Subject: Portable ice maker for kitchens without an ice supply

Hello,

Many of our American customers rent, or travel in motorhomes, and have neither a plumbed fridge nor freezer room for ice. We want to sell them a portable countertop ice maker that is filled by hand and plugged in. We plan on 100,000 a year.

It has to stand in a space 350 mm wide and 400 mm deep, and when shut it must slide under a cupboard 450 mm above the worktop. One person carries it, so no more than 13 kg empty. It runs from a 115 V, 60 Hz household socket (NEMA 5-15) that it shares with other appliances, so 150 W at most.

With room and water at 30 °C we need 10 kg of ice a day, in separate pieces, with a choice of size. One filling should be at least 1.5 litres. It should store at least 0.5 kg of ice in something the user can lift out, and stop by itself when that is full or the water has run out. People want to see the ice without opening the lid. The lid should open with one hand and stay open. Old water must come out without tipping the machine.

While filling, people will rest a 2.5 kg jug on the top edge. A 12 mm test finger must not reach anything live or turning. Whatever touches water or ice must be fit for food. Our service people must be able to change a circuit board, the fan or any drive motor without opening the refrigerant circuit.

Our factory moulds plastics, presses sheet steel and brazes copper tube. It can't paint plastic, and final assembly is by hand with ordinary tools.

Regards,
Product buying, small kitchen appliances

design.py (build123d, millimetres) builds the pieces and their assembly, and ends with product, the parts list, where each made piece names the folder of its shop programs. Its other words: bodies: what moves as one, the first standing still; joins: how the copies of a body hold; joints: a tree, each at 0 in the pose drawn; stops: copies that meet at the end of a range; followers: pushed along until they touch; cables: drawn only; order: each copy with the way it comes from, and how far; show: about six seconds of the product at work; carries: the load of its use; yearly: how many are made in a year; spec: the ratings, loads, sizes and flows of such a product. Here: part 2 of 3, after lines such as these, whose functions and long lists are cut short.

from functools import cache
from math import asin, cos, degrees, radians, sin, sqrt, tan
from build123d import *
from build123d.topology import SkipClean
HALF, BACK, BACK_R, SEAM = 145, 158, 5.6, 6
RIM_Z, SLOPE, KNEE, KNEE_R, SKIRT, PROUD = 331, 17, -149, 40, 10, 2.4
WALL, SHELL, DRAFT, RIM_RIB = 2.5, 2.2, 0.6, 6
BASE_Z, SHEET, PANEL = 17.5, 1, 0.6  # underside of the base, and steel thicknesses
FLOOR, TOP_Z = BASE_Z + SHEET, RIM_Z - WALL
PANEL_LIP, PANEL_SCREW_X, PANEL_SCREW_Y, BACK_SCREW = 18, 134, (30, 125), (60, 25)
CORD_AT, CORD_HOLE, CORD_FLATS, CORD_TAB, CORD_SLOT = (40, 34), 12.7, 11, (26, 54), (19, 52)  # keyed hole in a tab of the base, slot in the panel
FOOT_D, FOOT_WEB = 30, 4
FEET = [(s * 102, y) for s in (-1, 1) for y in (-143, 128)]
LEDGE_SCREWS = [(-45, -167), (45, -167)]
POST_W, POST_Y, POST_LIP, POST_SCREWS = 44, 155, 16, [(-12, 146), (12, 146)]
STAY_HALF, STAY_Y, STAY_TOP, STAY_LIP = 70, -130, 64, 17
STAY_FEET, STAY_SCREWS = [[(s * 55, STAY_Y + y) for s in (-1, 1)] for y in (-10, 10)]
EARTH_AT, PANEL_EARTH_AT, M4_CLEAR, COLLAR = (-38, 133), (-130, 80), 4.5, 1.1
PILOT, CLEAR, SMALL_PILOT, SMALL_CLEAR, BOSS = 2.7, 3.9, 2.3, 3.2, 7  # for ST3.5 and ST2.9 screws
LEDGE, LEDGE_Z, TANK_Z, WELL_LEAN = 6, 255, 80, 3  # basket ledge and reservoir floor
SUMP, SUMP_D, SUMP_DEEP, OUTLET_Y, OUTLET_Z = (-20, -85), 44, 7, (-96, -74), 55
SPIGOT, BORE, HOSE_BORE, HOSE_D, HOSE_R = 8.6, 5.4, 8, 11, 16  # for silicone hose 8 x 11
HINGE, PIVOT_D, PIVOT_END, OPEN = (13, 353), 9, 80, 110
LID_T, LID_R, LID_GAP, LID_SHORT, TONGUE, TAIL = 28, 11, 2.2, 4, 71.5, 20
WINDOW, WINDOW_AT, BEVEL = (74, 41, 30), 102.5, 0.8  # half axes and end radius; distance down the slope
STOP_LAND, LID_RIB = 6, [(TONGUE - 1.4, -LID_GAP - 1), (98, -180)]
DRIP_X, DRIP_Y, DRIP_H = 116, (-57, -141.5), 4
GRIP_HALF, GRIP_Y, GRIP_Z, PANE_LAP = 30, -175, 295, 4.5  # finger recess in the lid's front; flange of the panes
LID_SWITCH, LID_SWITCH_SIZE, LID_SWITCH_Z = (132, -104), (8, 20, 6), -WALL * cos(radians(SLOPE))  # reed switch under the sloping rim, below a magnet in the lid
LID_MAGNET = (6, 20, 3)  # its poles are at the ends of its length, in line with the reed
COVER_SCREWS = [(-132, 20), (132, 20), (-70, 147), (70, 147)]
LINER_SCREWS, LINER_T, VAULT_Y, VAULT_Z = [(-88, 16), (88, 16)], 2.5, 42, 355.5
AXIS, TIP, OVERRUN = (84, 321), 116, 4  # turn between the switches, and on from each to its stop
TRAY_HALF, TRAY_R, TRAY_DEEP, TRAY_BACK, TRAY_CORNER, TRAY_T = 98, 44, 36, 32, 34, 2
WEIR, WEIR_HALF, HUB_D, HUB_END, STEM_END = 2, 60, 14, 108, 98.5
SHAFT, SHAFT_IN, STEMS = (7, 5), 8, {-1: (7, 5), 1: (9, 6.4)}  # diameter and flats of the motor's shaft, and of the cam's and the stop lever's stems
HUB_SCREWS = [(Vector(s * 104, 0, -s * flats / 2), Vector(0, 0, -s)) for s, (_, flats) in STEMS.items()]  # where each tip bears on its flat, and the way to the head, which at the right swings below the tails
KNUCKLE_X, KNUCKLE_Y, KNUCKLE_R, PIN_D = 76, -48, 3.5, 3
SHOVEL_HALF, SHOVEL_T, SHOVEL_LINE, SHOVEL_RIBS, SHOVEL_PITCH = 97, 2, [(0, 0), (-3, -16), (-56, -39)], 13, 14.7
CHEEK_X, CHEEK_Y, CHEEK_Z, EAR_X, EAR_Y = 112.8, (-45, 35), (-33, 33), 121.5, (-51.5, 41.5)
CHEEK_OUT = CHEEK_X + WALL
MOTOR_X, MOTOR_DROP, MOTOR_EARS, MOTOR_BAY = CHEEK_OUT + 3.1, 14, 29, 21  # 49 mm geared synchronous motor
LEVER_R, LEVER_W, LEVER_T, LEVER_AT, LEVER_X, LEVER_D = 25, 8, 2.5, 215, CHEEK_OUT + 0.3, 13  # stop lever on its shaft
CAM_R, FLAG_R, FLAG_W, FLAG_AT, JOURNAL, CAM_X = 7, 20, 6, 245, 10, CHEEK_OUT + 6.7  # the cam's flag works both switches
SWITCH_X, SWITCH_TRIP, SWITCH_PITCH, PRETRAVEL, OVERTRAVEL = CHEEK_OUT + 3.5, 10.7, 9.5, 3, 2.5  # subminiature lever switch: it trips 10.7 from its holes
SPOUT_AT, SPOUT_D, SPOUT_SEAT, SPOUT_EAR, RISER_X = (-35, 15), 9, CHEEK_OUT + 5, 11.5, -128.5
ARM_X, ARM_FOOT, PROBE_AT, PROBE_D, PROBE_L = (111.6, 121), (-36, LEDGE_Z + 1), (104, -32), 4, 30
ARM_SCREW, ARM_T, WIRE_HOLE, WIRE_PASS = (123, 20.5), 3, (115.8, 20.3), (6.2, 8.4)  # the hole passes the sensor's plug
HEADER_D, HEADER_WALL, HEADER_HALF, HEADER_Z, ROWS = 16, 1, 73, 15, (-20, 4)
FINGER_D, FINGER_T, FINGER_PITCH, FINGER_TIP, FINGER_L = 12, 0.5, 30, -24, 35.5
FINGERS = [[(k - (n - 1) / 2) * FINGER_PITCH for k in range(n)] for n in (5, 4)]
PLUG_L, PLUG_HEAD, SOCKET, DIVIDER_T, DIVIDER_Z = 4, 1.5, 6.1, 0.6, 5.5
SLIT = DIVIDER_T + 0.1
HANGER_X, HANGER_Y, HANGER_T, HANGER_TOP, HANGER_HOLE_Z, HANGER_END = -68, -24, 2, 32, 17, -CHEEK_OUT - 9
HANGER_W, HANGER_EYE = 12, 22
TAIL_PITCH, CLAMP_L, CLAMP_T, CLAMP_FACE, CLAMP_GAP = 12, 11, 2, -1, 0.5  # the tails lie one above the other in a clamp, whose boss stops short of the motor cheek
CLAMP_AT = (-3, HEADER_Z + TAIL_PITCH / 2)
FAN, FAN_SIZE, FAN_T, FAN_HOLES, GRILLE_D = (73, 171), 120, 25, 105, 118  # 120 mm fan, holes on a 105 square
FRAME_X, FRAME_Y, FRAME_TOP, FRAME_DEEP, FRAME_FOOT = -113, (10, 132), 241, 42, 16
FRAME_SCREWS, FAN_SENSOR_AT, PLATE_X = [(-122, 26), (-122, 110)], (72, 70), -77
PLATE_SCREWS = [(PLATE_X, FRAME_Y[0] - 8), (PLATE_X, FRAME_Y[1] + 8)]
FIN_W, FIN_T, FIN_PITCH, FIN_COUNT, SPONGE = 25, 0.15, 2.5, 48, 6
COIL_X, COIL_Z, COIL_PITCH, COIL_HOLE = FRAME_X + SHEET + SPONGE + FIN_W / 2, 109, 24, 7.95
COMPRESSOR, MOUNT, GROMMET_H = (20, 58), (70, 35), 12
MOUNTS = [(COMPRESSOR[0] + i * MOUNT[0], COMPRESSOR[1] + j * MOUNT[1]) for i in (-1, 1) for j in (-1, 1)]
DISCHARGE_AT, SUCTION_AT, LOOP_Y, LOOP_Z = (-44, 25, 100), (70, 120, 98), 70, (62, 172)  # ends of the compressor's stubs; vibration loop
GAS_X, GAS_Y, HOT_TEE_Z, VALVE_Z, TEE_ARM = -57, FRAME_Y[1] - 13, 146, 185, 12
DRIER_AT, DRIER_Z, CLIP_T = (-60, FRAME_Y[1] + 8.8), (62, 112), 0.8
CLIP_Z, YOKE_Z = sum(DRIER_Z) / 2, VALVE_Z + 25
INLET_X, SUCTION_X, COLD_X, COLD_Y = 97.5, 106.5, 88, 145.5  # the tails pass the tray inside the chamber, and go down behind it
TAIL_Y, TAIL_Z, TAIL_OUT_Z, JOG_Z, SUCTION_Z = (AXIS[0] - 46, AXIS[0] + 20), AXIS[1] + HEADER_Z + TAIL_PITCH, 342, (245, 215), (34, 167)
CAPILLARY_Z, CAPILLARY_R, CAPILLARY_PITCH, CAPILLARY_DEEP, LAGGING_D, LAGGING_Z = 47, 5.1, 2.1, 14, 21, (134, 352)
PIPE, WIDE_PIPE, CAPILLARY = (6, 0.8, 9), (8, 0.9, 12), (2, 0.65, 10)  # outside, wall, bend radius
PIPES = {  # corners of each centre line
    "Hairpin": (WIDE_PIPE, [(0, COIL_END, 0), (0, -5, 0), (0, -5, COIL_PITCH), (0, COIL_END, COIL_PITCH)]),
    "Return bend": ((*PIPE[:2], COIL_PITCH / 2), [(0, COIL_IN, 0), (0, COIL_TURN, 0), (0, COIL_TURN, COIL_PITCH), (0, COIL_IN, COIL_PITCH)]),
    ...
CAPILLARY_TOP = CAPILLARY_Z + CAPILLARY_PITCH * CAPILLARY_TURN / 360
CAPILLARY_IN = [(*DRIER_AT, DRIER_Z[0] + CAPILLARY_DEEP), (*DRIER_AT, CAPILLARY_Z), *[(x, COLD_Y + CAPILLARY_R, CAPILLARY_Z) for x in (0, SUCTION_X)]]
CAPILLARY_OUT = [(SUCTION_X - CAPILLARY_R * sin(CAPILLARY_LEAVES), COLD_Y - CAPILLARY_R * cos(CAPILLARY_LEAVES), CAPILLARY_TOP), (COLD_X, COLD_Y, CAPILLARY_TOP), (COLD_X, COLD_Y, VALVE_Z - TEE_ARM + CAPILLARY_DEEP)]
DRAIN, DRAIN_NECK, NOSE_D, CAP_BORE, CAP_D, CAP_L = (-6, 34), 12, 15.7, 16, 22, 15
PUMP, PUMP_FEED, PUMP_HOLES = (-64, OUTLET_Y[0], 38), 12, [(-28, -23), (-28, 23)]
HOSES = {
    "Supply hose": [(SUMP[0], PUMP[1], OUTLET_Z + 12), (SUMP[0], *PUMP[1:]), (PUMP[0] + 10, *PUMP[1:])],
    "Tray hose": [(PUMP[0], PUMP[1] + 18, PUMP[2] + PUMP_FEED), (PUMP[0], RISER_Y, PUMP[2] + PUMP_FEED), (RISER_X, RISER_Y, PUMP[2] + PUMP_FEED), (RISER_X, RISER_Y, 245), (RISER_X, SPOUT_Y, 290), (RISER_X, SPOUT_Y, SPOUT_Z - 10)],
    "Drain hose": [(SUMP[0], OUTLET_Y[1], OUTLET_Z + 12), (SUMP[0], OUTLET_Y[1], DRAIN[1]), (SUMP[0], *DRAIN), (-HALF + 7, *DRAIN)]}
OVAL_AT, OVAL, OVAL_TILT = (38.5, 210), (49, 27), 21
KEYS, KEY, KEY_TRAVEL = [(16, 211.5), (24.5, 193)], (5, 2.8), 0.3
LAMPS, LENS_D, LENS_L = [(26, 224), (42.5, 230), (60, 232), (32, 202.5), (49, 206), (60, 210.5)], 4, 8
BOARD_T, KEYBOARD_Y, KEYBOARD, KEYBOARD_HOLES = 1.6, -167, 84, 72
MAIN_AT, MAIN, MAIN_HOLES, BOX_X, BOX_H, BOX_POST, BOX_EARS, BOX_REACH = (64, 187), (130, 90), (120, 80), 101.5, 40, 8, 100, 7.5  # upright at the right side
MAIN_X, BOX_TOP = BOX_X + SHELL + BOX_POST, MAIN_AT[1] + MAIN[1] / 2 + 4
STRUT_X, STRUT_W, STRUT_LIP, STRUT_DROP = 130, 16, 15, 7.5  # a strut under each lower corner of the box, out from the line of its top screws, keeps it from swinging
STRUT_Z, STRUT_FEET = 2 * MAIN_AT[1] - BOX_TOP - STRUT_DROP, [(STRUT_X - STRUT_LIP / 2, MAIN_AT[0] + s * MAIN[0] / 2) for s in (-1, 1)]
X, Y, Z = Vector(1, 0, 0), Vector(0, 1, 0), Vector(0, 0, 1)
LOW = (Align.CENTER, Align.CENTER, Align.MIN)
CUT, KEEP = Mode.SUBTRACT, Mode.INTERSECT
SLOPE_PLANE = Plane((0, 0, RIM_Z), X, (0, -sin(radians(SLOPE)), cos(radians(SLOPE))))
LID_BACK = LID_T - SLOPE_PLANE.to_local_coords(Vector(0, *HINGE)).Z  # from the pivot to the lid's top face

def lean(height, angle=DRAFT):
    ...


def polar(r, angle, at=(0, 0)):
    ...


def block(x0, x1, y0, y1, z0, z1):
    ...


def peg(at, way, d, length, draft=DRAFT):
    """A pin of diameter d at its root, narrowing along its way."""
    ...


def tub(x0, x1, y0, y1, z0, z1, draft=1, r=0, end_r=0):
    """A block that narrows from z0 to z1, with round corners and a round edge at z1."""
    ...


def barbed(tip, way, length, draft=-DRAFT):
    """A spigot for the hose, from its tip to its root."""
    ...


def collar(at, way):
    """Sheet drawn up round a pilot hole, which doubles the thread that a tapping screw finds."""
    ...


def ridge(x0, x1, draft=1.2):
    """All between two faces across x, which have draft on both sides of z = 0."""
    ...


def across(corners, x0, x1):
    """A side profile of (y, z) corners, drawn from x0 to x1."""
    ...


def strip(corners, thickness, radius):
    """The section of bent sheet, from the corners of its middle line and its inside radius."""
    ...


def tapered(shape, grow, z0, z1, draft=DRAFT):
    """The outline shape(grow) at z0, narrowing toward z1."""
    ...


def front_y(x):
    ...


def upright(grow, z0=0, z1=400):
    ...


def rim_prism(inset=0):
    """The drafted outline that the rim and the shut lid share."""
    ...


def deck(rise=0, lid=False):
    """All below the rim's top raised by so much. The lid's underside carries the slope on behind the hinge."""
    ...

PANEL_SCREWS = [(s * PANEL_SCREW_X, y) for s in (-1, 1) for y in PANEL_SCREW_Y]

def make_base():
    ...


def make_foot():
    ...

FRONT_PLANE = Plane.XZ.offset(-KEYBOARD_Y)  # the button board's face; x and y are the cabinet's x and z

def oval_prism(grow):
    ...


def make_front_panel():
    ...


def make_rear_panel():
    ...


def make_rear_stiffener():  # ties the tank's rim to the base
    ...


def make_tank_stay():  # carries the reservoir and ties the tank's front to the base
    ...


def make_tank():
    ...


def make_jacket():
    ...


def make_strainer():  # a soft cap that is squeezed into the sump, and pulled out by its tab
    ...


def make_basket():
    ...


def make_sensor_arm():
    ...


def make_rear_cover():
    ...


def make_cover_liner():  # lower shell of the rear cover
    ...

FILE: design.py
@cache
def lid_body(inset):
    """The lid's outer form, running on below its underside."""
    top, half = SLOPE_PLANE.offset(LID_T - inset), TONGUE - inset
    corner = polar((LID_BACK - inset) / cos(radians(90 + SLOPE - TAIL) / 2), (90 + SLOPE + TAIL) / 2, HINGE)
    ahead = polar(50, 180 + SLOPE, corner)
    tail = polar(50, TAIL - 90, corner)
    with BuildPart() as part:
        add(Pos(Y=LID_SHORT) * rim_prism(inset))
        split(bisect_by=top, keep=Keep.BOTTOM)
        split(bisect_by=Plane((0, -LID_GAP - inset, HINGE[1]), X, (0, *polar(1, 1))), keep=Keep.BOTTOM)
        fillet(part.faces().sort_by(Axis.Z)[-1].edges().sort_by(Axis.Y)[:-1], LID_R - inset)
        add(across([(*corner, LID_BACK - inset), ahead, (ahead[0], tail[1]), tail], -200, 200) & tub(-half - 0.4, half + 0.4, -80, 80, RIM_Z - 20, 380))
    return part.part


def window(grow=0):
    """An oval of four arcs."""
    a, b, r = WINDOW
    big = (a * a + b * b - 2 * a * r) / (2 * (b - r))
    x, y = polar(r + grow, 90 - degrees(asin((a - r) / (big - r))), (a - r, 0))
    with BuildSketch() as sketch:
        with BuildLine():
            for s in (-1, 1):
                ThreePointArc((s * x, y), (s * (a + grow), 0), (s * x, -y))
                ThreePointArc((-x, s * y), (0, s * (b + grow)), (x, s * y))
        make_face()
    return sketch.sketch


PANES = [SLOPE_PLANE.location * Pos(0, -WINDOW_AT, z) * Rot(turn, 0, 0) for z, turn in ((LID_T, 0), (0, 180))]
LID_PLATE = SHELL / cos(radians(SLOPE))


def bevel(play=0):
    return tapered(window, BEVEL + play, -SHELL, 0, 20)


def lid_rib():  # carries the tongue's side wall on past the window
    corners = list(zip(LID_RIB + LID_RIB[::-1], (-1, -1, 1, 1)))
    ends = [Wire.make_polygon([(x + s * thick / 2, y, RIM_Z + rise - lean(y, SLOPE)) for (x, y), s in corners]) for rise, thick in ((LID_T, 1.7), (0, 1.1))]
    return (Solid.make_loft(ends, ruled=True) & lid_body(1)) - deck(LID_PLATE + 3, lid=True)


def grip(grow=0):
    """The recess for a fingertip, open below."""
    return tub(-GRIP_HALF - grow, GRIP_HALF + grow, -220, GRIP_Y + grow, 280, GRIP_Z + 10 * grow, 1, 3 + grow)


def make_lid():
    with BuildPart() as part:
        add(lid_body(0))
        add([peg((s * (TONGUE - 1.5), *HINGE), X * s, PIVOT_D, PIVOT_END - TONGUE + 1.5, 0) for s in (-1, 1)])
        add([lid_body(SHELL), deck(LID_PLATE, lid=True), PANES[0] * bevel(0.1), grip()], mode=CUT)
        add([lid_rib(), lid_rib().mirror(Plane.YZ)])
        add([peg((s * PIVOT_END, *HINGE), -X * s, PIVOT_D / 2, PIVOT_END - TONGUE, 1) for s in (-1, 1)], mode=CUT)
    return part.part


def make_lid_liner():
    with BuildPart() as drip:
        add(tub(-DRIP_X - 0.9, DRIP_X + 0.9, DRIP_Y[1] - 0.9, 0, 316, 280, DRAFT, 11.4))
        add(tub(0.5 - DRIP_X, DRIP_X - 0.5, DRIP_Y[1] + 0.5, 0, 280, 316, DRAFT, 10), mode=CUT)
        add(deck(1, lid=True) & tub(-200, 200, -200, DRIP_Y[0], 316, 280), mode=KEEP)
        add(deck(-DRIP_H, lid=True), mode=CUT)
    with BuildPart() as lip:  # locates the upper shell for bonding
        add(lid_body(SHELL + 0.1) & deck(LID_PLATE + 2.5, lid=True))
        add(lid_body(SHELL + 1.5), mode=CUT)
        add(lid_body(SHELL + 0.1) & grip(1.6))  # the wall behind the finger recess
        add([grip() + grip().moved(Pos(Z=14)), deck(1, lid=True), block(-200, 200, -8, 100, 0, 400)], mode=CUT)
    with BuildPart() as part:
        add(lid_body(0) & deck(LID_PLATE, lid=True))
        add(deck(lid=True), mode=CUT)
        add([drip.part, lip.part])
        add(PANES[1] * bevel(0.1), mode=CUT)
    return part.part


def make_pane():
    """A dish. The two panes' skirts meet in the middle of the lid, and each flange is bonded all round to its shell."""
    with BuildPart() as part:
        add([bevel(), tapered(window, PANE_LAP, -LID_T / 2, -SHELL, 1.5)])
        add([tapered(window, PANE_LAP - 1.8, -LID_T / 2, -SHELL - 1.8, 3), tapered(window, -1.2, -SHELL - 1.8, -SHELL, 20)], mode=CUT)  # flange and skirt
    return part.part


# ---- Tray and its drive, about the tray's axis

def tray_body(inset):
    r, deep, back = TRAY_R - inset, TRAY_DEEP - inset, TRAY_BACK - inset
    with BuildPart() as part:
        with BuildSketch(Plane.YZ) as section:
            with BuildLine():
                arc = RadiusArc((-r, 0), (-sqrt(r * r - deep * deep), -deep), -r)
                Polyline(arc @ 1, (back - lean(deep, 1), -deep), (back, 0), arc @ 0)
            make_face()
            for k, radius in ((-1, TRAY_CORNER - inset), (0, 10 - inset)):
                fillet(section.vertices().group_by(Axis.Y)[0].sort_by(Axis.X)[k], radius)
        extrude(amount=TRAY_HALF, both=True)
        add(tub(inset - TRAY_HALF, TRAY_HALF - inset, -60, 60, 0, -40), mode=KEEP)
    return part.part


def flatted(size, side, root, tip, play=0, draft=DRAFT):
    """A shaft with two flats, pointing at the tray."""
    flat = Pos(side * root, 0, (size[1] + play) / 2) * Rot(Y=-side * draft) * block(-30, 30, -9, 9, 0, 9)
    return peg((side * root, 0, 0), -X * side, size[0] + play, root - tip, draft) - [flat, flat.mirror(Plane.XY)]


def make_tray():
    lug = [(-TRAY_R + 1, 0), (KNUCKLE_Y - 0.55, 0), (KNUCKLE_Y - 0.42, -10), (-TRAY_R + 3, -13)]
    lugs = [s * KNUCKLE_X + k for s in (-1, 1) for k in (-5, WALL)]
    with BuildPart() as part:
        add(tray_body(0))
        add([peg((s * (TRAY_HALF - TRAY_T), 0, 0), X * s, HUB_D, HUB_END - TRAY_HALF + TRAY_T, 0) for s in (-1, 1)])
        add([peg(at, way, 6, 5.9) for at, way in HUB_SCREWS])
        for x in lugs:  # the lugs' front faces stop the shovel's fall
            add((across(lug, x, x + WALL) + peg((x, KNUCKLE_Y, 0), X, 2 * KNUCKLE_R, WALL, 0)) & ridge(x, x + WALL))
        add([tray_body(TRAY_T), block(-WEIR_HALF, WEIR_HALF, -TRAY_R - 1, -TRAY_R + 5, -WEIR, 0)], mode=CUT)  # the weir sets the water level
        add([flatted(size, s, HUB_END, STEM_END - 0.5, 0.15) for s, size in STEMS.items()] + [peg((x, KNUCKLE_Y, 0), X, PIN_D - 0.05, WALL, 0) for x in lugs] + [peg(at - way, way, SMALL_PILOT, 9, 0) for at, way in HUB_SCREWS], mode=CUT)
    return part.part


def make_shovel():
    """About its hinge."""
    (_, kink, tip), reach = SHOVEL_LINE, KNUCKLE_X + 9
    blade = [*SHOVEL_LINE[:2], (2 * tip[0] - kink[0], 2 * tip[1] - kink[1])]
    end = (tip[0] + 5, tip[1] + 5 * (kink[1] - tip[1]) / (kink[0] - tip[0]))
    ear = [polar(KNUCKLE_R, 150), polar(KNUCKLE_R, -40), (kink[0] + 0.5, kink[1]), (kink[0] - 4, kink[1] - 1.8), (kink[0] - 4, kink[1] + 3)]
    with BuildPart() as part:
        with BuildSketch(Plane.YZ):
            add(strip(blade, SHOVEL_T, 1))
        extrude(amount=SHOVEL_HALF, both=True)
        add(tub(-SHOVEL_HALF, SHOVEL_HALF, tip[0], 20, tip[1] - 2, 20, DRAFT, 5), mode=KEEP)
        for k in range(SHOVEL_RIBS):
            x = (k - SHOVEL_RIBS // 2) * SHOVEL_PITCH
            start = [(0, 0), (-2, 0), (kink[0] - 2, kink[1] + 1.8)] if abs(x) < KNUCKLE_X - 10 else [(kink[0] - 3, kink[1] - 1.3), (kink[0] - 3, kink[1] + 1.4)]
            add(across([*start, (end[0], end[1] + 2.7), end] + [kink] * (len(start) > 2), x - 1, x + 1) & tub(x - 0.95, x + 0.95, -80, 20, tip[1], 5, DRAFT))
        for x, d, length in ((0, 3.4, 2 * KNUCKLE_X), (-37, 5.5, 3), (37, 5.5, 3)):  # the top edge is beaded, with two collars
            add([peg((x - length / 2, 0, 0), X, d, length, 0), across([(0, 0), (-d / 2, 0), (kink[0] - 0.5, kink[1] + 1)], x - length / 2, x + length / 2)])
        for s in (-1, 1):  # notches for the tray's lugs, between two ears each
            add([block(s * (KNUCKLE_X - 7), s * (KNUCKLE_X + 7), -9, 9, -8, 9), block(s * (KNUCKLE_X + 7), s * 200, kink[0] - 2, 20, -60, 20)], mode=CUT)
            for x in (s * KNUCKLE_X - 9, s * KNUCKLE_X + 5.3):
                add((across(ear, x, x + 3.7) + peg((x, 0, 0), X, 2 * KNUCKLE_R, 3.7, 0)) & Plane((0, 0, 0), X, (0, kink[1], -kink[0])) * ridge(x, x + 3.7, 3.2))
            add(peg((s * reach, 0, 0), -X * s, PIN_D + 0.3, 18.3, 0), mode=CUT)
    return part.part


def cheek(side):
    """A plate that hangs on the rim by two slotted ears."""
    (y0, y1), (z0, z1), seat = CHEEK_Y, CHEEK_Z, RIM_Z - AXIS[1]
    with BuildPart() as part:
        add(across([(y0, z0, 4), (y1, z0, 4), (y1, seat), (y1 + 13, seat), (y1 + 13, z1, 8), (y0 - 13, z1, 8), (y0 - 13, seat), (y0, seat)], side * CHEEK_X, side * CHEEK_OUT))
        for y in EAR_Y:
            add(Plane.YZ * tub(y - 5.5, y + 5.5, seat, seat + WALL + 0.08, side * CHEEK_OUT, side * (EAR_X + 5), DRAFT))
            add([Plane.YZ * tub(y - CLEAR / 2 - 0.1, y + CLEAR / 2 + 0.1, seat - 1, seat + 4, side * (EAR_X + 5), side * EAR_X), peg((side * EAR_X, y, seat), Z, CLEAR, 4, 0)], mode=CUT)
    return part.part


MOTOR_SCREWS = [(s * MOTOR_EARS, -MOTOR_DROP) for s in (-1, 1)]
TRIPS = [(polar(FLAG_W / 2, a + side, polar(FLAG_R, a)), a + side) for a, side in ((FLAG_AT, -90), (FLAG_AT + TIP, 90))]  # where each switch trips, and the way it is pushed
SWITCH_SCREWS = [polar(s * SWITCH_PITCH / 2, way + 90, polar(SWITCH_TRIP, way, at)) for at, way in TRIPS for s in (-1, 1)]

def make_motor_cheek():
    with BuildPart() as part:
        add(cheek(1))
        add([peg((MOTOR_X, *at), -X, BOSS - 1, MOTOR_X - CHEEK_X - 1, -DRAFT) for at in MOTOR_SCREWS])
        for turn, s in ((-OVERRUN, -1), (TIP + OVERRUN, 1)):  # stops behind the switches; the motor reverses when it stalls on one
            add(Rot(X=LEVER_AT + turn) * (Plane.YZ * tub(LEVER_R - 11, LEVER_R - 1, s * LEVER_W / 2, s * (LEVER_W / 2 + 3), CHEEK_OUT, LEVER_X + LEVER_T, DRAFT)))
        with Locations((0, *CLAMP_AT)):  # the tails are clamped against two ribs
            add([Plane.YZ * tub(s * (CLAMP_L / 2 - 1.8), s * CLAMP_L / 2, -TAIL_PITCH / 2 - 4, TAIL_PITCH / 2 + 4, CHEEK_X, SUCTION_X + PIPE[0] / 2) for s in (-1, 1)])
        add([peg((CHEEK_X, *at), X, SMALL_PILOT, 10, 0) for at in MOTOR_SCREWS] + [peg((CHEEK_X, *at), X, d, WALL, 0) for at, d in (((0, 0), LEVER_D + 0.4), (CLAMP_AT, SMALL_CLEAR))], mode=CUT)
    return part.part


CLAMP_REACH = CHEEK_X - CLAMP_GAP - SUCTION_X


def clamp_hollows():
    """A groove for each tail, and the screw's hole between them."""
    grooves = [peg((-CLAMP_L / 2, s * TAIL_PITCH / 2, 0), X, PIPE[0], CLAMP_L, 0) for s in (-1, 1)]
    return [*grooves, peg((0, 0, CLAMP_REACH), -Z, SMALL_PILOT + 0.1, CLAMP_REACH + PIPE[0] / 2 + CLAMP_T)]


def make_tail_clamp():  # along z from the plane of the tails; its screw draws both against the motor cheek's ribs
    r = PIPE[0] / 2
    half = TAIL_PITCH / 2 + r + CLAMP_T
    with BuildPart() as part:
        add(tub(-CLAMP_L / 2, CLAMP_L / 2, -half, half, CLAMP_FACE, -r - CLAMP_T, 1, 1))
        add(peg((0, 0, CLAMP_FACE), Z, BOSS - 1, CLAMP_REACH - CLAMP_FACE))
        add(clamp_hollows(), mode=CUT)
    return part.part


def make_stop_lever():  # the tray's right pivot, with a socket for the motor's shaft; its arm takes the stalled motor's torque
    face = LEVER_X + LEVER_T
    with BuildPart() as part:
        with BuildSketch(Plane.YZ.offset(LEVER_X)):
            Circle(LEVER_D / 2 + 3)
            RectangleRounded(LEVER_R, LEVER_W, 1, rotation=LEVER_AT, align=(Align.MIN, Align.CENTER))
        extrude(amount=LEVER_T)
        add([peg((LEVER_X, 0, 0), -X, LEVER_D, LEVER_X - HUB_END), flatted(STEMS[1], 1, HUB_END, STEM_END)])
        add([flatted(SHAFT, 1, face, face - SHAFT_IN - 0.2, 0.15, 0), peg((face - SHAFT_IN, 0, 0), -X, 2.6, 9.5, 1)], mode=CUT)
    return part.part

def make_switch_cheek():
    bosses = [(at, SWITCH_X, 4.6, 1.8) for at in SWITCH_SCREWS] + [((HANGER_Y, HANGER_HOLE_Z), -HANGER_END, BOSS - 1, SMALL_PILOT), ((0, 0), CHEEK_OUT + 3, JOURNAL + 4, JOURNAL + 0.2),
                                                                   (SPOUT_AT, SPOUT_SEAT, SPOUT_D + 4, SPOUT_D + 0.4), ((SPOUT_AT[0], SPOUT_AT[1] + SPOUT_EAR), SPOUT_SEAT, BOSS - 1, SMALL_PILOT)]
    with BuildPart() as part:
        add(cheek(-1))
        for at, x, d, hole in bosses:
            add(peg((-x, *at), X, d, x - CHEEK_X - 1, -DRAFT))
            add(peg((-x, *at), X, hole, x - CHEEK_X, 0.5), mode=CUT)
        add(block(-CHEEK_X, -CHEEK_OUT, HANGER_Y - HANGER_W / 2 - 0.3, HANGER_Y + HANGER_W / 2 + 0.3, HANGER_TOP - HANGER_T, 50), mode=CUT)  # the hanger lies here
    return part.part


def make_cam():  # the tray's left pivot
    with BuildPart() as part:
        with BuildSketch(Plane.YZ.offset(-CAM_X)):
            Circle(CAM_R)
            RectangleRounded(FLAG_R + 4, FLAG_W, 1, rotation=FLAG_AT, align=(Align.MIN, Align.CENTER))
        extrude(amount=1.25, both=True)
        add([peg((-CAM_X, 0, 0), X, JOURNAL + 2, CAM_X - CHEEK_OUT - 3.5), peg((-CAM_X, 0, 0), X, JOURNAL, CAM_X - HUB_END), flatted(STEMS[-1], -1, HUB_END, STEM_END)])
        add([peg((-CAM_X - 2, 0, 0), X, 6, CAM_X - HUB_END, 1), peg((-HUB_END - 2, 0, 0), X, 2.2, 8.5, 1)], mode=CUT)
    return part.part


SPOUT_END, SPOUT_TIP = RISER_X - 8, -86


def make_spout():  # along x about its bore; the water probe plugs its outer end
    with BuildPart() as part:
        with BuildSketch(Plane.YZ.offset(-SPOUT_SEAT)):  # flange, with an ear for its screw
            Circle(SPOUT_D / 2 + 1.5)
            with Locations((0, SPOUT_EAR / 2)):
                SlotCenterToCenter(SPOUT_EAR, BOSS, rotation=90)
            with Locations((0, SPOUT_EAR)):
                Circle(SMALL_CLEAR / 2, mode=CUT)
        extrude(amount=-2)
        add(Rot(X=90) * ridge(-SPOUT_SEAT - 2, -SPOUT_SEAT), mode=KEEP)
        add([peg((SPOUT_END, 0, 0), X, SPOUT_D, SPOUT_TIP - SPOUT_END, 0), barbed((RISER_X, 0, -22), Z, 22, 0)])
        add([peg((SPOUT_END, 0, 0), X, BORE + 0.5, SPOUT_TIP - SPOUT_END - 1.5, 0.5), peg((RISER_X, 0, -22), Z, BORE, 22, 0.5), peg((SPOUT_TIP - 4.5, 0, 0), -Z, 5.2, 9, -0.5)], mode=CUT)
    return part.part


def make_drain_spigot():
    """Along z, outward from the side wall's outer face. The neck's tail fills the slot up to the seam."""
    with BuildPart() as part:
        with BuildSketch(Plane.XZ):
            Polygon((BORE / 2 + 0.2, -19), (SPIGOT / 2 - 0.2, -19), (SPIGOT / 2 + 0.3, -16), (SPIGOT / 2, -16), (SPIGOT / 2, -5), (9, -4.7), (9, -2.9), (DRAIN_NECK / 2 - 0.5, -2.7), (DRAIN_NECK / 2 - 0.5, 0), (10, 0.2), (10, 1.8), (NOSE_D / 2, 2),
                    (NOSE_D / 2, 7), (6.8, 7), (6.8, 9.1), (NOSE_D / 2, 9.1), (NOSE_D / 2, 11), (NOSE_D / 2 - 0.5, 12), (5.3, 12), (5.1, 2), (BORE / 2, -1), align=None)  # groove for a 13 x 1.5 O-ring
        revolve()
        add([Plane.YZ * tub(0, SEAM - DRAIN[0], -3.1, 0.4, 0, s * DRAIN_NECK / 2) - peg((0, 0, -4), Z, 10, 5, 0) for s in (-1, 1)])
    return part.part


def make_drain_cap():
    with BuildPart() as part:
        for z in (0, CAP_L):
            with BuildSketch(Plane.XY.offset(z)):
                RegularPolygon(CAP_D / 2 + 0.5 - lean(z, 1), 6)
        loft(ruled=True)
        add(peg((0, 0, 0), Z, CAP_D, CAP_L, 1), mode=KEEP)
        add([peg((0, 0, 0), Z, CAP_BORE + 0.1, CAP_L - 2.8, 0.5), peg((0, 0, 0), Z, CAP_BORE + 1, 1, 27), peg((0, 0, CAP_L), -Z, 5, 1.2, 10)], mode=CUT)
    return part.part


# ---- Controls

def make_control_panel():
    with BuildPart() as part:
        add((oval_prism(0) & upright(0)) - upright(-WALL))
        add(((oval_prism(3) - oval_prism(-2)) & upright(-WALL)) - upright(-WALL - 1.8))  # flange behind the front panel
        for u, v in ((-42, 0), (42, 0), (0, 21), (0, -21)):  # pegs on which the button board presses
            x, z = polar(v, OVAL_TILT + 90, polar(u, OVAL_TILT, OVAL_AT))
            add(peg((x, front_y(x) + 1.5, z), Y, 3, KEYBOARD_Y - front_y(x) - 1.5))
        with BuildSketch(FRONT_PLANE):
            with Locations(*LAMPS):
                Circle(LENS_D / 2 + 0.05)
            with Locations(*KEYS):
                Ellipse(KEY[0] + 0.4, KEY[1] + 0.4)
        extrude(amount=30, mode=CUT)
    return part.part


def make_lens():
    with BuildPart() as part:
        Cylinder(LENS_D / 2, LENS_L, align=LOW)
        fillet(part.edges().sort_by(Axis.Z)[-1], 0.8)
    return part.part


STEM_D, STEM_TOP, KEY_H, KEY_SOCKET = 3.4, 17, 7, 4.5  # 6 x 6 x 17 tactile switch


def make_key():
    with BuildPart() as part:
        for z in (0, KEY_H):
            with BuildSketch(Plane.XY.offset(z)):
                Ellipse(KEY[0] - lean(z, 1), KEY[1] - lean(z, 1))
        loft(ruled=True)
        fillet(part.faces().sort_by(Axis.Z)[-1].edges(), 0.8)
        with BuildSketch():  # flange that the panel traps, and socket for the switch's stem
            Ellipse(KEY[0] + 1.2, KEY[1] + 1.2)
        extrude(amount=1.2)
        add(peg((0, 0, 0), Z, STEM_D - 0.3, KEY_SOCKET, 0), mode=CUT)
    return part.part


def board(size, holes):
    with BuildPart() as part:
        Box(*size, BOARD_T, align=LOW)
        with GridLocations(*holes, 2, 2):
            Hole(SMALL_CLEAR / 2)
    return part.part


def make_button_board():
    return board((KEYBOARD, KEYBOARD), (KEYBOARD_HOLES, KEYBOARD_HOLES))


def make_main_board():
    return board(MAIN, MAIN_HOLES)


LUGS, LUG_H = [(MAIN_AT[0] - y, MAIN_AT[1] - STRUT_Z, 0) for _, y in STRUT_FEET], STRUT_X - BOX_X  # the box's bosses for the struts, in line with its end walls


def lug_cores():
    return [peg(at, Z, CLEAR, LUG_H - 10) for at in LUGS]


def make_electrical_box():  # drawn with its floor on z = 0; it hangs upright, and the steel side panel is its cover
    w, d = MAIN[0] / 2 + 4, MAIN[1] / 2 + 4
    with BuildPart() as ear:
        add(across([(-d, 0), (-d, -2 * BOX_REACH), (WALL - d, -2 * BOX_REACH), (18 - d, 0)], -8, 8) & tub(-7.5, 7.5, -d, d, 0, -20, DRAFT))
        add([tub(-5.5, 5.5, WALL - d - 0.08, d, -2 * BOX_REACH, 0, DRAFT), tub(-CLEAR / 2 - 0.1, CLEAR / 2 + 0.1, -2 * d, 0, -2 * BOX_REACH, -BOX_REACH), peg((0, 0, -BOX_REACH), -Y, CLEAR, d, 0)], mode=CUT)
    with BuildPart() as part:
        add(tub(-w, w, -d, d, 0, BOX_H, DRAFT, 4))
        add(tub(-w + 2.1, w - 2.1, -d + 2.1, d - 2.1, BOX_H, SHELL, DRAFT, 2), mode=CUT)
        add([tub(-22, 2, d - 5, d + 5, BOX_H, BOX_H - 10, 3), tub(w - 5, w + 5, -44, -30, BOX_H, BOX_H - 10, 3)], mode=CUT)  # mains leads leave below, the others at the front
        with GridLocations(BOX_EARS, 0, 2, 1):
            add(ear.part)
        with Locations(*LUGS):
            add(peg((0, 0, 0), Z, BOSS + 0.6, LUG_H) + tub(-1.1, 1.1, -STRUT_DROP - 1, 0, 0, LUG_H, DRAFT))
            add(peg((0, 0, 0), Z, PILOT, LUG_H, 0), mode=CUT)
        add(lug_cores(), mode=CUT)
        with GridLocations(*MAIN_HOLES, 2, 2):
            add(peg((0, 0, SHELL + BOX_POST), -Z, BOSS - 1, BOX_POST, -DRAFT))
            add(peg((0, 0, SHELL + BOX_POST), -Z, SMALL_PILOT, BOX_POST + 0.6, 0), mode=CUT)
    return part.part


# ---- Refrigerant circuit

def make_pipe(size, corners):
    d, wall, radius = size
    with BuildPart() as part:
        with BuildLine() as path:
            FilletPolyline(*corners, radius=radius - 0.001)
        with BuildSketch(Plane(corners[0], z_dir=Vector(corners[1]) - Vector(corners[0]))):
            Circle(d / 2)
            if wall:
                Circle(d / 2 - wall, mode=CUT)
        sweep(path=path.wire())
    return part.part


def capillary_coil():
    return peg((SUCTION_X, COLD_Y, CAPILLARY_Z - 1.1), Z, 2 * CAPILLARY_R + 2.1, CAPILLARY_TOP - CAPILLARY_Z + 2.2, 0)


def make_capillary():
    with BuildPart() as part:
        add(capillary_coil())
        add(peg((SUCTION_X, COLD_Y, 0), Z, 2 * CAPILLARY_R - 2.1, SUCTION_Z[1], 0), mode=CUT)
        add([make_pipe(CAPILLARY, CAPILLARY_IN), make_pipe(CAPILLARY, CAPILLARY_OUT)])
    return part.part


def room_of(size, corners, play=0):
    return make_pipe((size[0] + play, 0, size[2]), corners)


def make_inlet_lagging():  # wraps both tails and the cold tee
    with BuildPart() as part:
        for x, z in ((COLD_X, LAGGING_Z[0]), (COLD_X, JOG_Z[1]), (INLET_X, JOG_Z[0] + 5), (INLET_X, LAGGING_Z[1])):
            with BuildSketch(Plane.XY.offset(z)), Locations(((x + SUCTION_X) / 2, COLD_Y)):
                SlotCenterToCenter(SUCTION_X - x, LAGGING_D)
        loft(ruled=True)
        add([room_of(*PIPES[name]) for name in ("Inlet tail", "Suction tail", "Suction pipe")], mode=CUT)
        add([capillary_coil(), room_of(CAPILLARY, CAPILLARY_OUT, 0.4), peg((COLD_X, COLD_Y, VALVE_Z - TEE_ARM), Z, 8.1, 2 * TEE_ARM, 0), peg((COLD_X, COLD_Y, VALVE_Z), -X, 7.9, TEE_ARM, 0)], mode=CUT)
    return part.part


def make_suction_lagging():  # from the cold tee's wrap to the compressor
    run = PIPES["Suction pipe"][1]
    with BuildPart() as part:
        add(make_pipe((LAGGING_D, (LAGGING_D - WIDE_PIPE[0]) / 2, WIDE_PIPE[2]), [SUCTION_AT, *run[1:-1], (SUCTION_X, COLD_Y, LAGGING_Z[0])]))
        add([capillary_coil(), room_of(CAPILLARY, CAPILLARY_IN, 0.4)], mode=CUT)
    return part.part


def make_header(row):
    with BuildPart() as part, SkipClean():
        with BuildSketch() as wall, Locations((0, (HEADER_D - HEADER_WALL) / 2)):
            Rectangle(2 * HEADER_HALF, HEADER_WALL)
        for arc in (180, -180):  # the tube's slit upper half, and its drilled lower half
            revolve(wall.sketch, Axis.X, arc, clean=False)
        add([peg((x, 0, 0), -Z, FINGER_D + 0.1, HEADER_D, 0) for x in FINGERS[row]], mode=CUT)
        with Locations(*[(x, 0, 0) for x in FINGERS[row]]):  # a slit down to the axis keys each divider
            Box(SLIT, 2 * HEADER_D, HEADER_D, align=LOW, mode=CUT)
    return part.part


def finger_body(d):
    with BuildPart() as part:
        with Locations((0, 0, FINGER_D / 2)):
            Sphere(d / 2)
            Cylinder(d / 2, FINGER_L - FINGER_D / 2, align=LOW)
    return part.part


def make_finger():
    with BuildPart() as part:
        add(finger_body(FINGER_D))
        add(finger_body(FINGER_D - 2 * FINGER_T), mode=CUT)
    return part.part


def divider_outline():
    """About the finger's tip. The head fills the header's slit above the axis, and its bore down to the finger's rim."""
    width, middle = FINGER_D - 2 * FINGER_T - 0.1, HEADER_Z - FINGER_TIP
    with BuildSketch() as sketch:
        with Locations((0, middle)):
            Circle(HEADER_D / 2)
            Rectangle(HEADER_D, HEADER_D, align=(Align.CENTER, Align.MAX), mode=CUT)
            Circle(HEADER_D / 2 - HEADER_WALL - 0.05)
        Rectangle(HEADER_D, FINGER_L + 0.2, align=(Align.CENTER, Align.MIN), mode=CUT)
        with Locations((0, DIVIDER_Z)):
            Rectangle(width, middle - DIVIDER_Z, align=(Align.CENTER, Align.MIN))
    return sketch.sketch


def make_divider():  # bars the header and leads the refrigerant down the finger and up again; it also sets the finger's depth
    with BuildPart() as part:
        with BuildSketch(Plane.YZ):
            add(divider_outline())
        extrude(amount=DIVIDER_T / 2, both=True)
    return part.part


PLUG_D = HEADER_D - 2 * HEADER_WALL - 0.1


def make_header_plug():
    with BuildPart() as part:
        Cylinder(HEADER_D / 2, PLUG_HEAD, align=LOW)
        add(peg((0, 0, 0), -Z, PLUG_D, PLUG_L, 0))
        Hole(SOCKET / 2)
    return part.part


HANGER_LINE = [(HANGER_X - HANGER_T / 2, HEADER_Z), (HANGER_X - HANGER_T / 2, HANGER_TOP - HANGER_T / 2), (HANGER_END - HANGER_T / 2, HANGER_TOP - HANGER_T / 2), (HANGER_END - HANGER_T / 2, HANGER_HOLE_Z - 5)]


def make_hanger():
    with BuildPart() as part:
        with BuildSketch(Plane.XZ.offset(-HANGER_Y)):
            add(strip(HANGER_LINE, HANGER_T, HANGER_T))
        extrude(amount=HANGER_W / 2, both=True)
        add(peg((HANGER_X, ROWS[0], HEADER_Z), -X, HANGER_EYE, HANGER_T, 0))
        add([peg((HANGER_X, ROWS[0], HEADER_Z), -X, HEADER_D + 0.1, HANGER_T, 0), peg((HANGER_END, HANGER_Y, HANGER_HOLE_Z), -X, SMALL_CLEAR, HANGER_T, 0)], mode=CUT)
    return part.part


FAN_SCREWS = [(FAN[0] + i * FAN_HOLES / 2, FAN[1] + j * FAN_HOLES / 2) for i in (-1, 1) for j in (-1, 1)]
FRAME_COLLARS, FAN_HOLE = FAN_SCREWS + [FAN_SENSOR_AT], FAN_SIZE - 12
FRAME_Z, FOOT_INSET = FLOOR + 2 * SHEET, 8
COIL_LEVELS = [COIL_Z + k * COIL_PITCH for k in range(6)]

def make_condenser_frame():
    web, (y0, y1) = FRAME_X + SHEET / 2, FRAME_Y
    with BuildPart() as part:
        with BuildSketch(Plane.XY.offset(FRAME_Z)):
            add(strip([(FRAME_X + FRAME_DEEP, y0 + SHEET / 2), (web, y0 + SHEET / 2), (web, y1 - SHEET / 2), (FRAME_X + FRAME_DEEP, y1 - SHEET / 2)], SHEET, SHEET))
        extrude(amount=FRAME_TOP - FRAME_Z, dir=Z)
        with BuildSketch(Plane.XZ.offset(-y0 - FOOT_INSET)):
            add(strip([(web, FRAME_Z + 5), (web, FLOOR + SHEET / 2), (FRAME_X - FRAME_FOOT, FLOOR + SHEET / 2)], SHEET, SHEET))
        extrude(amount=y1 - y0 - 2 * FOOT_INSET, dir=Y)
        for y, s in ((y0, -1), (y1, 1)):  # a foot on each tube plate keeps the frame from rocking
            with BuildSketch(Plane.YZ.offset(FRAME_X + FOOT_INSET)):
                add(strip([(y - s * SHEET / 2, FRAME_Z + 5), (y - s * SHEET / 2, FLOOR + SHEET / 2), (y + s * FRAME_FOOT, FLOOR + SHEET / 2)], SHEET, SHEET))
            extrude(amount=FRAME_DEEP - FOOT_INSET, dir=X)
        seats = [((FRAME_X + SHEET, *at), X) for at in FRAME_COLLARS] + [((*at, FLOOR + SHEET), Z) for at in FRAME_SCREWS + PLATE_SCREWS] + [((PLATE_X, y1 - SHEET, z), -Y) for z in (CLIP_Z, YOKE_Z)]
        add([collar(*seat) for seat in seats])
        add([peg(Vector(at) - way * SHEET, way, PILOT, 3, 0) for at, way in seats] + [peg((FRAME_X, *FAN), X, FAN_HOLE, SHEET, 0)], mode=CUT)
        add([peg((COIL_X, 0, z), Y, COIL_HOLE, 200, 0) for z in COIL_LEVELS], mode=CUT)
    return part.part


def make_fins():
    """Plates stacked along z; their collars set the pitch and grip the tubes."""
    with BuildPart() as part:
        with Locations(*[(0, 0, k * FIN_PITCH) for k in range(FIN_COUNT)]):
            Box(FIN_W, 6 * COIL_PITCH, FIN_T, align=LOW)
        with GridLocations(0, COIL_PITCH, 1, 6):
            Cylinder(COIL_HOLE / 2 + FIN_T, (FIN_COUNT - 1) * FIN_PITCH, align=LOW)
            Cylinder(COIL_HOLE / 2, FIN_COUNT * FIN_PITCH, align=LOW, mode=CUT)
    return part.part


SPONGE_SIZE = (116, 10, 1.5 * SPONGE)  # drawn free; the fins squeeze it by a third


def make_sponge():
    with BuildPart() as part:
        Box(*SPONGE_SIZE, align=LOW)
    return part.part


# ---- Bought parts

def make_screw(d, length):  # pan-head tapping screw
    with BuildPart() as part:
        with BuildSketch(Plane.XZ):
            Polygon((0, -length), (0.1 * d, -length), (d / 2, 0.8 * d - length), (d / 2, 0), (0.945 * d, 0), (0.945 * d, 0.48 * d), (0.64 * d, 0.83 * d), (0, 0.83 * d), align=None)
        revolve()
    return part.part


def make_hexagon(flats, height, d, length=0):  # a nut, or with a length a bolt
    with BuildPart() as part:
        with BuildSketch():
            RegularPolygon(flats / 2, 6, major_radius=False)
        extrude(amount=height)
        add(peg((0, 0, 0), -Z if length else Z, d, length or height, 0), mode=Mode.ADD if length else CUT)
    return part.part


def make_ring(bore, *steps):  # washers, grommets and clips: (diameter, height) from z = 0 up
    with BuildPart() as part:
        for d, height in steps:
            Cylinder(d / 2, height, align=LOW)
        if bore:
            Hole(bore / 2)
    return part.part


def make_hose_tie():
    with BuildPart() as part:
        add([make_ring(HOSE_D - 0.1, (HOSE_D + 1.6, 2.5)), block(0.1, 3.5, HOSE_D / 2, HOSE_D / 2 + 2, 0, 2.5)])
        add(block(-0.1, 0.1, 0, HOSE_D, 0, 2.5), mode=CUT)
    return part.part


def make_cord_grip():  # it pinches the cord from 7 to 6, its flats keep it from turning, and its barbs spring out behind the tab
    r, seat = CORD_HOLE / 2 - 0.05, SHEET + 0.15
    with BuildPart() as part:
        with BuildSketch(Plane.XZ):
            Polygon((3.5, -3), (r + 2, -3), (r + 2, 0), (r, 0), (r, seat), (r + 0.65, seat), (r - 0.5, 8), (3.5, 8), (3, 5), (3, 3), (3.5, 1), align=None)
        revolve()
        add([block(s * (CORD_FLATS / 2 - 0.05), s * 9, -9, 9, 0, 8) for s in (-1, 1)], mode=CUT)
    return part.part


def make_drier_clip():
    reach, face = PLATE_X - DRIER_AT[0], FRAME_Y[1] - DRIER_AT[1]
    with BuildPart() as part:
        add([peg((0, 0, -6), Z, 16 + 2 * CLIP_T, 12, 0), block(reach - 5, 0, face, face + 2 * CLIP_T, -6, 6)])
        add([peg((0, 0, -6), Z, 16, 12, 0), peg((reach, face, 0), Y, CLEAR, 2, 0)], mode=CUT)
    return part.part

def make_compressor():  # in place, with its relay cover and stubs
    foot, at = FLOOR + GROMMET_H, Vector(*COMPRESSOR)
    with BuildPart() as part:
        with Locations(at + Z * (foot - 4)):
            Cylinder(61, 150, align=LOW)
        fillet(part.edges().sort_by(Axis.Z)[-1], 45)
        fillet(part.edges().sort_by(Axis.Z)[0], 25)
        add([peg(at + Z * 122, Z, 126, 8, 0), block(at.X + 50, at.X + 92, at.Y - 20, at.Y + 20, 70, 120)])
        with BuildSketch(Plane.XY.offset(foot)):
            with Locations(COMPRESSOR), GridLocations(0, 2 * MOUNT[1], 1, 2):
                SlotCenterToCenter(2 * MOUNT[0], 26)
            with Locations(*MOUNTS):
                Circle(7, mode=CUT)
        extrude(amount=2.5)
        add([make_ring(4.4, (WIDE_PIPE[0], 20)).moved(Plane(DISCHARGE_AT, z_dir=X).location), make_pipe(PIPE, [(0, 14, 90), (-25, 0, 90), (-25, 0, 125)])])
        add(peg(DISCHARGE_AT, X, SOCKET, 6, 0), mode=CUT)
        add(peg((-25, 0, 123), Z, PIPE[0], 4, 20))  # the charging stub is pinched and brazed shut
        add(make_ring(4.4, (PIPE[0], 36)).moved(Plane(SUCTION_AT, z_dir=-Y).location))
    return part.part


def make_tee(low_socket):  # run along z, branch along x; sockets 6 deep
    with BuildPart() as part:
        add([peg((0, 0, -TEE_ARM), Z, 8, 2 * TEE_ARM, 0), peg((0, 0, 0), X, 7.8, TEE_ARM, 0)])
        add([peg((0, 0, TEE_ARM), -Z, SOCKET, 6, 0), peg((TEE_ARM, 0, 0), -X, SOCKET, 6, 0), peg((0, 0, -TEE_ARM), Z, low_socket, 6, 0), peg((0, 0, -6), Z, 4.6, 12, 0), peg((0, 0, 0), X, 4.4, 6, 0)], mode=CUT)
    return part.part


def make_valve():
    drop, lug = VALVE_Z - HOT_TEE_Z - 6, (PLATE_X - GAS_X, 13, YOKE_Z - VALVE_Z)
    with BuildPart() as part:
        add([peg((0, 0, -8), Z, 16, 20, 0), peg((0, 0, 0), -Z, PIPE[0], drop, 0), peg((0, 0, 0), X, 8, 36, 0), block(-13, 13, -13, 13, 12, 38)])
        add(block(lug[0] - 5, 13, 13, 14.6, 15, 35) - peg(lug, Y, CLEAR, 2, 0))  # its yoke is screwed to the tube plate
        add([peg((0, 0, 2), -Z, 4.4, drop + 2, 0), peg((0, 0, 0), X, 4.2, 36, 0), peg((36, 0, 0), -X, SOCKET, 6, 0)], mode=CUT)
    return part.part


def make_drier():
    length = DRIER_Z[1] - DRIER_Z[0]
    with BuildPart() as part:
        with BuildSketch(Plane.XZ):
            Polygon((1.05, 0), (2.2, 0), (2.2, 4), (8, 10), (8, length - 11), (4, length - 6), (4, length), (SOCKET / 2, length), (SOCKET / 2, length - 6), (2.2, length - 6), (2.2, 6), (1.05, 6), align=None)
        revolve()
    return part.part


def make_fan():
    with BuildPart() as part:
        with BuildSketch():
            RectangleRounded(FAN_SIZE, FAN_SIZE, 6)
            Circle(FAN_SIZE / 2 - 2, mode=CUT)
            with GridLocations(FAN_HOLES, FAN_HOLES, 2, 2):
                Circle(2.15, mode=CUT)
        extrude(amount=FAN_T)
        with PolarLocations(0, 2, 45, 180):
            Box(FAN_SIZE - 2, 5, 2.5, align=LOW)
        add(make_ring(0, (42, 2.5), (12, 16)))
    return part.part


def make_impeller():
    with BuildPart() as part:
        with Locations((0, 0, 13)), PolarLocations(37, 7):
            Box(36, 28, 1.5, rotation=(35, 0, 0))
        add(peg((0, 0, 3), Z, 44, 20, 0))
        add(peg((0, 0, 3), Z, 12.1, 13.1, 0), mode=CUT)
    return part.part


def make_grille():
    with BuildPart() as part:
        with PolarLocations(0, 2, 45, 180), Locations((0, 0, 1)):
            Cylinder(0.95, FAN_HOLES * sqrt(2) - 6, rotation=(0, 90, 0))
        with GridLocations(FAN_HOLES, FAN_HOLES, 2, 2):
            add(make_ring(4.3, (8.5, 2)))
        with Locations((0, 0, 2.6)):
            for k in range(8):
                Torus(GRILLE_D / 2 - 3 - 7 * k, 1, rotation=(0, 0, 10))
    return part.part


def make_pump():  # about the middle of its head, inlet along x
    sole = FLOOR - PUMP[2]
    with BuildPart() as part:
        add([peg((8, 0, 0), -X, 36, 16, 0), peg((0, 0, 0), -X, 30, 48, 0), barbed((22, 0, 0), -X, 22, 0), barbed((0, 30, PUMP_FEED), -Y, 30, 0)])
        add([block(-36, -20, -29, 29, sole, sole + 2), block(-36, -20, -8, 8, sole, 0)])
        add([peg((4, 0, 0), -X, 31, 8, 0), peg((0, 0, 0), X, BORE, 22, 0), peg((0, 0, PUMP_FEED), Y, BORE, 30, 0)] + [peg((x, y, sole), Z, M4_CLEAR, 2, 0) for x, y in PUMP_HOLES], mode=CUT)
    return part.part


def make_motor():  # about the tray's axis
    with BuildPart() as part:
        with BuildSketch(Plane.YZ.offset(MOTOR_X)):
            with Locations((0, -MOTOR_DROP)):
                SlotCenterToCenter(2 * MOTOR_EARS, 9)
            with Locations(*MOTOR_SCREWS):
                Circle(SMALL_CLEAR / 2, mode=CUT)
        extrude(amount=1)
        add(peg((MOTOR_X, 0, -MOTOR_DROP), X, 49, 18, 0))
        add(peg((MOTOR_X, 0, 0), X, SHAFT[0] + 0.1, 8, 0), mode=CUT)
    return part.part


def make_motor_shaft():
    with BuildPart() as part:
        add([flatted(SHAFT, 1, MOTOR_X, LEVER_X + LEVER_T - SHAFT_IN, draft=0), peg((MOTOR_X, 0, 0), X, SHAFT[0], 7.9, 0)])
    return part.part


def make_microswitch():  # x runs from where its lever trips, the way it is pushed
    top, foot = SWITCH_TRIP - 7.3, SWITCH_TRIP + 2.9
    with BuildPart() as part:
        add([block(top, foot, -10, 10, 0, 6.4)] + [block(foot, foot + 4, y - 0.3, y + 0.3, 2, 4.4) for y in (-8, 0, 8)])
        add([peg((SWITCH_TRIP, s * SWITCH_PITCH / 2, 0), Z, 2.4, 7, 0) for s in (-1, 1)] + [peg((0, 0, 3.2), X, 2.6, 9 + OVERTRAVEL, 0)], mode=CUT)
    return part.part


def make_switch_lever():
    with BuildPart() as part:
        add(peg((0, 0, 3.2), X, 2.5, 9, 0))
        fillet(part.edges().sort_by(Axis.X)[0], 1)
    return part.part


def make_lid_magnet():
    with BuildPart() as part:
        Box(*LID_MAGNET, align=LOW)
    return part.part


def make_lid_switch():  # a reed switch in a block, below the face that is glued to the rim
    with BuildPart() as part:
        Box(*LID_SWITCH_SIZE, align=(Align.CENTER, Align.CENTER, Align.MAX))
    return part.part


def make_water_probe():  # a ribbed plug round two electrodes
    with BuildPart() as part:
        add([peg((0, 0, 0), -Z, SPOUT_D, 3, 0), peg((0, 0, 0), Z, BORE + 0.3, 4.5, 0)] + [peg((0, 0, z), Z, BORE + 1.4, 2, 14) for z in (0.4, 2.4)])
    return part.part


def make_key_switch():
    with BuildPart() as part:
        Box(6, 6, 3.6, align=LOW)
        add(peg((0, 0, 1), Z, STEM_D + 0.1, 3, 0), mode=CUT)
    return part.part


def make_plug():  # right-angle NEMA 5-15P: blades 6.35 x 1.5, 12.7 apart; earth pin 4.75
    with BuildPart() as part:
        with BuildSketch():
            RectangleRounded(40, 34, 6)
        extrude(amount=19)
        fillet(part.faces().sort_by(Axis.Z)[-1].edges(), 2)
        add([block(0, 6.35, s * 6.35 - 0.75, s * 6.35 + 0.75, 19, 36) for s in (-1, 1)] + [peg((-8.7, 0, 19), Z, 4.75, 21, 0), peg((20, 0, 6), X, 11, 14, 4)])
    return part.part


def facing(at, way, x_dir=None):
    return Plane(origin=at, x_dir=x_dir, z_dir=way).location


if __name__ == "__main__":
    HERE, TRAY = Location(), Pos(0, *AXIS)
    LID = Pos(0, *HINGE) * Rot(-OPEN, 0, 0) * Pos(0, -HINGE[0], -HINGE[1])
    DRAIN_PLACE = facing((-HALF - 0.05, *DRAIN), -X, Z)
    SWITCHES = [TRAY * facing((-SWITCH_X, *at), -X, (0, *polar(1, way))) for at, way in TRIPS]
    MAIN_PLACE = facing((MAIN_X, *MAIN_AT), X, -Y)
    FAN_PLACE = facing((FRAME_X, *FAN), -X, Y)
    ON_FRONT = FRONT_PLANE.location
    pipes = {name: make_pipe(*run) for name, run in PIPES.items()}
    hoses = {name: make_pipe((HOSE_D, (HOSE_D - HOSE_BORE) / 2, HOSE_R), run) for name, run in HOSES.items()}
    ties = [facing(Vector(a) + (way := (Vector(b) - Vector(a)).normalized()) * 4, way) for run in HOSES.values() for a, b in (run[:2], run[:-3:-1])]
    foot, pane, finger, divider, plug, lens, key, sponge = make_foot(), make_pane(), make_finger(), make_divider(), make_header_plug(), make_lens(), make_key(), make_sponge()
    short, screw, long, small, board_screw = make_screw(3.5, 6.5), make_screw(3.5, 9.5), make_screw(3.5, 13), make_screw(2.9, 6.5), make_screw(2.9, 9.5)
    m4_bolt, m4_nut, mount_top = make_hexagon(7, 2.8, 4, 10), make_hexagon(7, 5, 4), FLOOR + GROMMET_H + 4
    STUDS = [(Pos(*EARTH_AT, FLOOR) * Rot(Z=180), SHEET), (facing((PANEL_EARTH_AT[0], BACK - PANEL, PANEL_EARTH_AT[1]), -Y, Z), PANEL)]
    assembly = Compound(children=[
        HERE * make_base(),  # Base-1
        *[Pos(at) * foot for at in FEET],  # Foot
        *[facing((*at, BASE_Z - FOOT_WEB), -Z) * screw for at in FEET],  # Foot screw
        HERE * make_front_panel(),  # Front panel-1
        *[facing((*at, BASE_Z - SHELL + 0.1), -Z) * screw for at in LEDGE_SCREWS],  # Front screw
        HERE * make_rear_panel(),  # Rear panel-1
        *[place * short for place in [facing((*at, BASE_Z - PANEL), -Z) for at in PANEL_SCREWS] + [facing((s * BACK_SCREW[0], BACK, BACK_SCREW[1]), Y) for s in (-1, 1)]],  # Panel screw
        HERE * make_rear_stiffener(),  # Rear stiffener-1
        *[facing((*at, z), way) * screw for z, way in ((BASE_Z, -Z), (RIM_Z, Z)) for at in POST_SCREWS],  # Stiffener screw
        HERE * make_tank(),  # Tank-1
        HERE * make_tank_stay(),  # Tank stay-1
        *[facing((*at, STAY_TOP - SHEET), -Z) * long for at in STAY_SCREWS],  # Tank screw
        *[facing((*at, BASE_Z), -Z) * short for at in STAY_FEET + STRUT_FEET],  # Stay screw
        HERE * make_jacket(),  # Jacket-1
        Pos(*SUMP, TANK_Z - SUMP_DEEP) * make_strainer(),  # Strainer-1
        HERE * make_basket(),  # Basket-1
        HERE * make_sensor_arm(),  # Sensor arm-1
        Pos(*ARM_SCREW, RIM_Z + ARM_T) * board_screw,  # Arm screw-1
        Pos(*PROBE_AT, ARM_FOOT[1] + ARM_T + 1 - PROBE_L) * make_ring(0, (PROBE_D, PROBE_L)),  # Full sensor-1
        HERE * make_rear_cover(),  # Rear cover-1
        HERE * make_cover_liner(),  # Cover liner-1
        *[facing((*at, RIM_Z), -Z) * screw for at in LINER_SCREWS],  # Liner screw
        *[facing((*at, TOP_Z), -Z) * long for at in COVER_SCREWS],  # Cover screw
        LID * make_lid(),  # Lid-1
        LID * make_lid_liner(),  # Lid liner-1
        *[LID * place * pane for place in PANES],  # Pane
        *[facing((s * (TONGUE + 0.43), *HINGE), X) * Torus(PIVOT_D / 2 + 1, 1) for s in (-1, 1)],  # Friction ring
        LID * SLOPE_PLANE.location * Pos(*LID_SWITCH, SHELL) * make_lid_magnet(),  # Lid magnet-1
        SLOPE_PLANE.location * Pos(*LID_SWITCH, LID_SWITCH_Z) * make_lid_switch(),  # Lid switch-1
        TRAY * make_tray(),  # Tray-1
